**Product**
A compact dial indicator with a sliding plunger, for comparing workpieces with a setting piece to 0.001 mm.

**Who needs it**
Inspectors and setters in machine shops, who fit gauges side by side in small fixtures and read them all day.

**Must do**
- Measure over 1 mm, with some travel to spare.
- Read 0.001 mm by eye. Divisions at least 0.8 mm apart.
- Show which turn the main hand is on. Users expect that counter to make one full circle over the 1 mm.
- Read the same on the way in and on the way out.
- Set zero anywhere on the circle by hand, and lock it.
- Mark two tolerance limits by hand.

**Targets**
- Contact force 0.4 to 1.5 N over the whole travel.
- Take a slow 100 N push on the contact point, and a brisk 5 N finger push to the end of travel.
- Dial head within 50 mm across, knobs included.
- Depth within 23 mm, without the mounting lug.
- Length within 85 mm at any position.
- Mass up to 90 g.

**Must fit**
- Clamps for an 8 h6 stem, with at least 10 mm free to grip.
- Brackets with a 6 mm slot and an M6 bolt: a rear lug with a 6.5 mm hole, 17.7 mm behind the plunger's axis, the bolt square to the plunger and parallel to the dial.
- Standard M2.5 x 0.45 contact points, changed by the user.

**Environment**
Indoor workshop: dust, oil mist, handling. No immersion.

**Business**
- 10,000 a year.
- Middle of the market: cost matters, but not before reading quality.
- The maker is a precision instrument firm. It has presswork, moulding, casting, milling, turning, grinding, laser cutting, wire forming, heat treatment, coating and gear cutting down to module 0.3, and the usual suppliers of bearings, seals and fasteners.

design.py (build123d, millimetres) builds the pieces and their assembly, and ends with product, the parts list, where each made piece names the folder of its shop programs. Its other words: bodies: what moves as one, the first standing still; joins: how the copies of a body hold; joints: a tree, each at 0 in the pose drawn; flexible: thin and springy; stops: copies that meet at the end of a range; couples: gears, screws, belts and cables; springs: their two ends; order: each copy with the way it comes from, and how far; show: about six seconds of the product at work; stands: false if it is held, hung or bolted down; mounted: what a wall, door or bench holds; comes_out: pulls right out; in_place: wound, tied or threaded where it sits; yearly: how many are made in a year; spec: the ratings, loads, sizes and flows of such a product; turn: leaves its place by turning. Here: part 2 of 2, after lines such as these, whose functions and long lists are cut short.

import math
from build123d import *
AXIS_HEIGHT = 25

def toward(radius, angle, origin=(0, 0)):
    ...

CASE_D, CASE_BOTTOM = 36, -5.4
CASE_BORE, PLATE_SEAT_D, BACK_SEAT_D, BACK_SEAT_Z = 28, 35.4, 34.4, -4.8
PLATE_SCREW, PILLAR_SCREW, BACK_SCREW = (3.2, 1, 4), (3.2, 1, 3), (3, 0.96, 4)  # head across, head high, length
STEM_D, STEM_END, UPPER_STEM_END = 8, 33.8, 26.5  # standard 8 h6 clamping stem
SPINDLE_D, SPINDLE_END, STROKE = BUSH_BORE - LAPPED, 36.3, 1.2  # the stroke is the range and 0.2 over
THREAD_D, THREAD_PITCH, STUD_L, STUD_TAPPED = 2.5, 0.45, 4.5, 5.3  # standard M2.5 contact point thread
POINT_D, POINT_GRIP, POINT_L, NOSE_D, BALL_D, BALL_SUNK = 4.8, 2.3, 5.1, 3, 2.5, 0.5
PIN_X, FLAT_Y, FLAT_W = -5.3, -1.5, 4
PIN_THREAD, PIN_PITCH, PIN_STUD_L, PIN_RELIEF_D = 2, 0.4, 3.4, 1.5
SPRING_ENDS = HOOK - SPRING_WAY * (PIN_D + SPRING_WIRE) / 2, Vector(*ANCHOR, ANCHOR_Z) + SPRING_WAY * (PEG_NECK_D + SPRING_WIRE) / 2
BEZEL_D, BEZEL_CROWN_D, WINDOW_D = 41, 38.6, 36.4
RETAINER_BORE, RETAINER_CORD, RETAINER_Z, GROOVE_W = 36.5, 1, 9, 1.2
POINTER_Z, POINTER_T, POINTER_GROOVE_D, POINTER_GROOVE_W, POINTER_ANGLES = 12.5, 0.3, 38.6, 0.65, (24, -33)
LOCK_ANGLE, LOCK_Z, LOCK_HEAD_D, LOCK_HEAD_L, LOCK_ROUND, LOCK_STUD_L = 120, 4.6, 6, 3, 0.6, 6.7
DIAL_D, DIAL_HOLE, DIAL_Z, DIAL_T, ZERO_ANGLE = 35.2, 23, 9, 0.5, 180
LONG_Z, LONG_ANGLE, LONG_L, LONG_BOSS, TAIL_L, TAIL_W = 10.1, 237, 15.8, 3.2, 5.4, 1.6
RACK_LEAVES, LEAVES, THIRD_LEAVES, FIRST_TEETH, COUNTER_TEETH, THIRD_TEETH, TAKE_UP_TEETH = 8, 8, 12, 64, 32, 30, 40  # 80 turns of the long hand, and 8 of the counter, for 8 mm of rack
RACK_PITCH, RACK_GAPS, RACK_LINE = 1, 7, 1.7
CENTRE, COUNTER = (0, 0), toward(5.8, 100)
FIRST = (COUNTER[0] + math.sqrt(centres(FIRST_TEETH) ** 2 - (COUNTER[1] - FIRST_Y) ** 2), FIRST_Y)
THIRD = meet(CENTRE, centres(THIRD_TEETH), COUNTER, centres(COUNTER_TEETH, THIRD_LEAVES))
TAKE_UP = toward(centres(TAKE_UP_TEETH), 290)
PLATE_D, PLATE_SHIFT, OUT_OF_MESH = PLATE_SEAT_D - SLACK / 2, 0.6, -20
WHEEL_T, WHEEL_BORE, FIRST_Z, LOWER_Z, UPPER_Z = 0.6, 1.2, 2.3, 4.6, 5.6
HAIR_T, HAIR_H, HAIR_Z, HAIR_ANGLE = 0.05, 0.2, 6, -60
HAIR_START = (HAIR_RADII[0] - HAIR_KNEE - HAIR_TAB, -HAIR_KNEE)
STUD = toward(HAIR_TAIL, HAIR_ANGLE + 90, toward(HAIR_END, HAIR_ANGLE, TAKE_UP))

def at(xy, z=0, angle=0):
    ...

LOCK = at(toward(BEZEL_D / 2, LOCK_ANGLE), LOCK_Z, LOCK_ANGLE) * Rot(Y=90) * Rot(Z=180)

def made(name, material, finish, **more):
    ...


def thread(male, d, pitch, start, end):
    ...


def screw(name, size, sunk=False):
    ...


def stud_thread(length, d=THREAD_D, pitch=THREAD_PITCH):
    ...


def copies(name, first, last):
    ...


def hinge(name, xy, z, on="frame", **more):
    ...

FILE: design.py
def put(names, way, travel):
    return {"put": [names] if isinstance(names, str) else names, "from": list(way), "travel": travel}


def group(name, first, *rest):
    return {"group": name, "steps": [{"put": [first]}, *rest]}


TOP, REAR, TIP, HEAD = (0, 0, 1), (0, 0, -1), (1, 0, 0), (-1, 0, 0)
LOCK_WAY = (*toward(1, LOCK_ANGLE), 0)

FIRST_RATIO = 360 / (RACK_LEAVES * RACK_PITCH)
IN_PLATE = copies("Jewel", 1, 4) + copies("Bridge pillar", 1, 3)
IN_BRIDGE = copies("Jewel", 5, 8) + copies("Bridge pillar", 4, 5) + copies("Cock pillar", 1, 2)

product = {
    "name": "Dial indicator",
    "yearly": 10000,

    "pieces": {
        **made("Case", "aluminium 6061-T6", "aluminium", threads=[thread(False, THREAD_D, THREAD_PITCH, *[(*toward(d / 2, LOCK_ANGLE), LOCK_Z) for d in (CASE_D, CASE_BORE)])]),
        **made("Lug back", "zinc", "zinc"),
        **made("Stem", "stainless steel 303", "stainless steel"),
        **made("Upper stem", "stainless steel 303", "stainless steel"),
        **made("Bush", "phosphor bronze", "bronze"),
        **made("Spindle", "stainless steel 420", "stainless steel", threads=[thread(False, THREAD_D, THREAD_PITCH, (x, 0, 0), (x - math.copysign(STUD_TAPPED, x), 0, 0)) for x in (SPINDLE_END, -UPPER_STEM_END)]
               + [thread(False, PIN_THREAD, PIN_PITCH, (PIN_X, FLAT_Y, 0), (PIN_X, SPINDLE_D / 2, 0))]),
        **made("Contact point", "stainless steel 304", "stainless steel", set=True, threads=stud_thread(STUD_L)),
        **made("Cap", "stainless steel 303", "stainless steel", threads=stud_thread(STUD_L)),
        **made("Guide pin", "alloy steel 42CrMo4", "blackened steel", threads=stud_thread(PIN_STUD_L, PIN_THREAD, PIN_PITCH)),
        **made("Guide", "brass C260", "brass"),
        **made("Spring peg", "stainless steel 303", "stainless steel"),
        **made("Return spring", "spring steel", "steel"),
        **made("Plate", "brass C260", "brass"),
        **made("Bridge", "brass C260", "brass"),
        **made("Rack cock", "brass C260", "brass"),
        **made("Counter cock", "brass C260", "brass"),
        **made("Bridge pillar", "brass C360", "brass"),
        **made("Cock pillar", "brass C260", "brass", set=True),
        **made("Rack pinion", "stainless steel 420", "stainless steel"),
        **made("Counter pinion", "stainless steel 420", "stainless steel"),
        **made("Third pinion", "stainless steel 420", "stainless steel"),
        **made("Centre pinion", "stainless steel 420", "stainless steel"),
        **made("Take-up arbor", "stainless steel 420", "stainless steel"),
        **made("First wheel", "brass C260", "brass"),
        **made("Counter wheel", "brass C260", "brass"),
        **made("Third wheel", "brass C260", "brass"),
        **made("Take-up wheel", "brass C260", "brass"),
        **made("Collet", "brass C260", "brass", set=True),
        **made("Stud", "brass C260", "brass", set=True),
        **made("Hairspring", "phosphor bronze", "bronze", flexible=True),
        **made("Counter dial", "aluminium 5052-H32", "white paint"),
        **made("Main dial", "aluminium 5052-H32", "white paint"),
        **made("Dial spring", "spring steel", "blackened steel", flexible=True),
        **made("Long hand", "aluminium 5052-H32", "black paint"),
        **made("Short hand", "aluminium 5052-H32", "black paint"),
        **made("Long hub", "brass C260", "black paint", set=True),
        **made("Short hub", "brass C260", "black paint", set=True),
        **made("Bezel", "aluminium 6061-T6", "#17171a anodised"),
        **made("Crystal", "acrylic", "clear"),
        **made("Spacer", "ABS", "white plastic"),
        **made("Pointer", "spring steel", "blackened steel", flexible=True),
        **made("Lock shoe", "stainless steel 420", "stainless steel"),
        **made("Lock screw", "brass C360", "nickel", threads=stud_thread(LOCK_STUD_L)),

        "Ball": {"bought": f"BALL {BALL_D}"},
        "Retainer": {"bought": f"ORING {RETAINER_BORE}x{RETAINER_CORD}", "material": "rubber NBR"},
        "Jewel": {"bought": "ruby hole jewel 2 x 0.7 x 0.6", "material": "ruby", "finish": "#b0183c glass", "grams": 0.007},
        "Stop pin": {"bought": "slotted spring pin ISO 8752 1.5 x 8, heavy duty, 1.58 kN", "material": "spring steel", "finish": "oiled spring steel", "grams": 0.066, "flexible": True},
        "Plate screw": screw("slotted pan head screw ISO 1580 M1.6 x 4, stainless", PLATE_SCREW),
        "Pillar screw": screw("slotted pan head screw ISO 1580 M1.6 x 3, stainless", PILLAR_SCREW),
        "Back screw": screw("slotted countersunk screw DIN 963 M1.6 x 4, stainless", BACK_SCREW, sunk=True),
    },
    "bodies": {
        "frame": ["Case-1"],
        "spindle": ["Spindle-1", "Contact point-1", "Ball-1", "Cap-1", "Guide pin-1", "Stop pin-1"],
        "first": ["Rack pinion-1", "First wheel-1"],
        "counter": ["Counter pinion-1", "Counter wheel-1", "Short hub-1", "Short hand-1"],
        "third": ["Third pinion-1", "Third wheel-1"],
        "centre": ["Centre pinion-1", "Long hub-1", "Long hand-1"],
        "take-up": ["Take-up arbor-1", "Take-up wheel-1", "Collet-1"],
        "bezel": ["Bezel-1", "Crystal-1", "Spacer-1", "Main dial-1"],
        "low limit": ["Pointer-1"],
        "high limit": ["Pointer-2"],
        "lock": ["Lock screw-1"],
    },
    "joins": [
        *[[a, b, "press"] for a, b in [
            ("Stem-1", "Case-1"), ("Upper stem-1", "Case-1"), ("Bush-1", "Stem-1"), ("Bush-2", "Upper stem-1"),
            ("Stop pin-1", "Spindle-1"), ("Spring peg-1", "Rack cock-1"), ("Jewel-9", "Rack cock-1"), ("Jewel-10", "Counter cock-1"),
            ("First wheel-1", "Rack pinion-1"), ("Counter wheel-1", "Counter pinion-1"), ("Third wheel-1", "Third pinion-1"),
            ("Take-up wheel-1", "Take-up arbor-1"), ("Collet-1", "Take-up arbor-1"), ("Spacer-1", "Bezel-1"),
            ("Long hub-1", "Centre pinion-1"), ("Short hub-1", "Counter pinion-1"),
        ]],
        *[[name, "Plate-1", "press"] for name in IN_PLATE + ["Stud-1"]],
        *[[name, "Bridge-1", "press"] for name in IN_BRIDGE],
        *[[name, "Bridge-1", "stake"] for name in copies("Cock pillar", 1, 2)],
        ["Ball-1", "Contact point-1", "crimp"],
        ["Long hub-1", "Long hand-1", "stake"],
        ["Short hub-1", "Short hand-1", "stake"],
        ["Hairspring-1", "Stud-1", "crimp"],  # its inner end is crimped in the collet, which turns with the take-up arbor
        ["Counter dial-1", "Plate-1", "glue"],  # by adhesive film, which keeps out of the jewels
    ],
    "joints": [
        {"name": "spindle", "type": "slide", "on": "frame", "moves": "spindle", "at": [0, 0, AXIS_HEIGHT], "axis": list(HEAD), "range": [0, STROKE]},
        hinge("first", FIRST, FIRST_Z),
        hinge("counter", COUNTER, UPPER_Z),
        hinge("third", THIRD, LOWER_Z),
        hinge("centre", CENTRE, LOWER_Z),
        hinge("take-up", TAKE_UP, HAIR_Z),
        {"name": "lock", "type": "screw", "on": "frame", "moves": "lock", "at": list(LOCK.position), "axis": list(LOCK_WAY), "pitch": THREAD_PITCH, "range": [0, 9 * 360], "comes_out": True},
        hinge("bezel", CENTRE, RETAINER_Z, after={"lock": 180}, holds_by=["Retainer-1", "Bezel-1"]),
        hinge("low limit", CENTRE, POINTER_Z, "bezel", holds_by=["Pointer-1", "Bezel-1"]),
        hinge("high limit", CENTRE, POINTER_Z, "bezel", holds_by=["Pointer-2", "Bezel-1"]),
    ],
    "stops": [
        {"joint": "spindle", "at": 0, "between": ["Cap-1", "Upper stem-1"]},
        {"joint": "spindle", "at": STROKE, "between": ["Stop pin-1", "Upper stem-1"]},
        {"joint": "lock", "at": 0, "between": ["Lock screw-1", "Lock shoe-1"]},
    ],
    "couples": [
        {"follows": "first", "drive": "spindle", "ratio": FIRST_RATIO, "between": ["Rack pinion-1", "Spindle-1"]},
        {"follows": "counter", "drive": "first", "ratio": -FIRST_TEETH / LEAVES, "between": ["Counter pinion-1", "First wheel-1"]},
        {"follows": "third", "drive": "counter", "ratio": -COUNTER_TEETH / THIRD_LEAVES, "between": ["Third pinion-1", "Counter wheel-1"]},
        {"follows": "centre", "drive": "third", "ratio": -THIRD_TEETH / LEAVES, "between": ["Centre pinion-1", "Third wheel-1"]},
        {"follows": "take-up", "drive": "centre", "ratio": -LEAVES / TAKE_UP_TEETH, "between": ["Take-up wheel-1", "Centre pinion-1"]},
    ],
    "springs": [{"copy": "Return spring-1", "from": ["spindle", list(SPRING_ENDS[0] + (0, 0, AXIS_HEIGHT))], "to": ["frame", list(SPRING_ENDS[1] + (0, 0, AXIS_HEIGHT))]},
                {"copy": "Hairspring-1", "from": ["frame", [*STUD, AXIS_HEIGHT + HAIR_Z]], "to": ["take-up", list((at(TAKE_UP, HAIR_Z, HAIR_ANGLE) * Pos(*HAIR_START)).position)]}],
    "order": [
        {"put": ["Case-1"]},
        put("Stem-1", TIP, 5), put("Upper stem-1", HEAD, 5), put("Bush-1", TIP, 6), put("Bush-2", HEAD, 6),
        # The bushes are lapped to the spindle. The stop pin is driven over an anvil in the empty case, and the guide pin's hexagon is reached through the open back.
        put("Spindle-1", TIP, 65), put("Stop pin-1", REAR, 10), {"put": ["Guide pin-1"], "path": [[0, -3.5, 0], [0, 0, -10]]},
        {"put": ["Guide-1"], "path": [[0, -1, 0], [0, 0, -9]]}, put(copies("Plate screw", 4, 5), REAR, 7),
        # The ball is dropped into the upright point, whose lip is then swaged
        group("point", "Ball-1", put("Contact point-1", HEAD, 3)), put("@point", TIP, 6), put("Cap-1", HEAD, 6),
        group("first", "Rack pinion-1", put("First wheel-1", TOP, 3)),
        group("counter", "Counter pinion-1", put("Counter wheel-1", TOP, 5)),
        group("third", "Third pinion-1", put("Third wheel-1", REAR, 3)),
        # Both ends of the hairspring are crimped on the bench.
        group("take-up", "Take-up arbor-1", put("Take-up wheel-1", TOP, 4), put("Collet-1", TOP, 4),
              {"put": ["Hairspring-1"], "path": [[*toward(0.42, HAIR_ANGLE), 0], [0, 0, 3]]}, put("Stud-1", (*toward(1, HAIR_ANGLE + 90), 0), 2)),
        group("bridge", "Bridge-1", put(IN_BRIDGE, REAR, 3)),
        group("counter cock", "Counter cock-1", put("Jewel-10", TOP, 2)),
        group("rack cock", "Rack cock-1", put("Jewel-9", TOP, 2), put("Spring peg-1", REAR, 4)),
        group("movement", "Plate-1", put(IN_PLATE, REAR, 3),
              put("@counter", REAR, 14), put("Centre pinion-1", REAR, 15), put("@third", REAR, 12), put("@take-up", REAR, 12),
              put("@bridge", REAR, 9), put(copies("Pillar screw", 1, 3), REAR, 12), put("@first", REAR, 8),
              put("@counter cock", REAR, 5), put("@rack cock", REAR, 5), put(copies("Pillar screw", 4, 7), REAR, 7)),
        # From the open back the sector is held half a millimetre's travel on, which preloads the hairspring, while the movement is turned into mesh.
        {**put("@movement", TOP, 16), "turn": {"at": [0, 0, AXIS_HEIGHT], "axis": list(TOP), "angle": OUT_OF_MESH}}, put(copies("Plate screw", 1, 3), TOP, 7),
        put("Return spring-1", REAR, 8),
        put("Counter dial-1", TOP, 4), put("Dial spring-1", TOP, 4), put("Main dial-1", TOP, 4),
        group("short hand", "Short hand-1", put("Short hub-1", TOP, 2)), put("@short hand", TOP, 3),
        group("long hand", "Long hand-1", put("Long hub-1", TOP, 2.5)), put("@long hand", TOP, 3),
        put("Retainer-1", TOP, 3),
        group("bezel", "Bezel-1", put("Crystal-1", REAR, 5), put("Spacer-1", REAR, 5)), put("@bezel", TOP, 5),
        *[{"put": [name], "in_place": "opened"} for name in copies("Pointer", 1, 2)],
        put("Lug back-1", REAR, 3), put(copies("Back screw", 1, 4), REAR, 5),
        put("Lock shoe-1", LOCK_WAY, 5), put("Lock screw-1", LOCK_WAY, 8),
    ],
    "show": [
        {"move": {"lock": 180}, "seconds": 0.4},
        {"move": {"bezel": LONG_ANGLE - ZERO_ANGLE}, "seconds": 0.8},
        {"move": {"lock": 0, "high limit": -60}, "seconds": 0.6},
        {"move": {"spindle": 0.06}, "seconds": 0.8},
        {"move": {"spindle": 0.7}, "seconds": 2.2},
        {"move": {"spindle": 0}, "seconds": 1.8},
    ],
    "stands": False,
    "mounted": ["Lug back-1"],
    "spec": {
        "size": [76, BEZEL_D, None],
        "mates": [["Spindle-1", f"M{THREAD_D}"]],
        "loads": [{"joint": "spindle", "newtons": 100}],
        "work": [{"drive": "spindle", "by": "finger", "out": "centre", "travel": 3600 * STROKE}],
    },
}
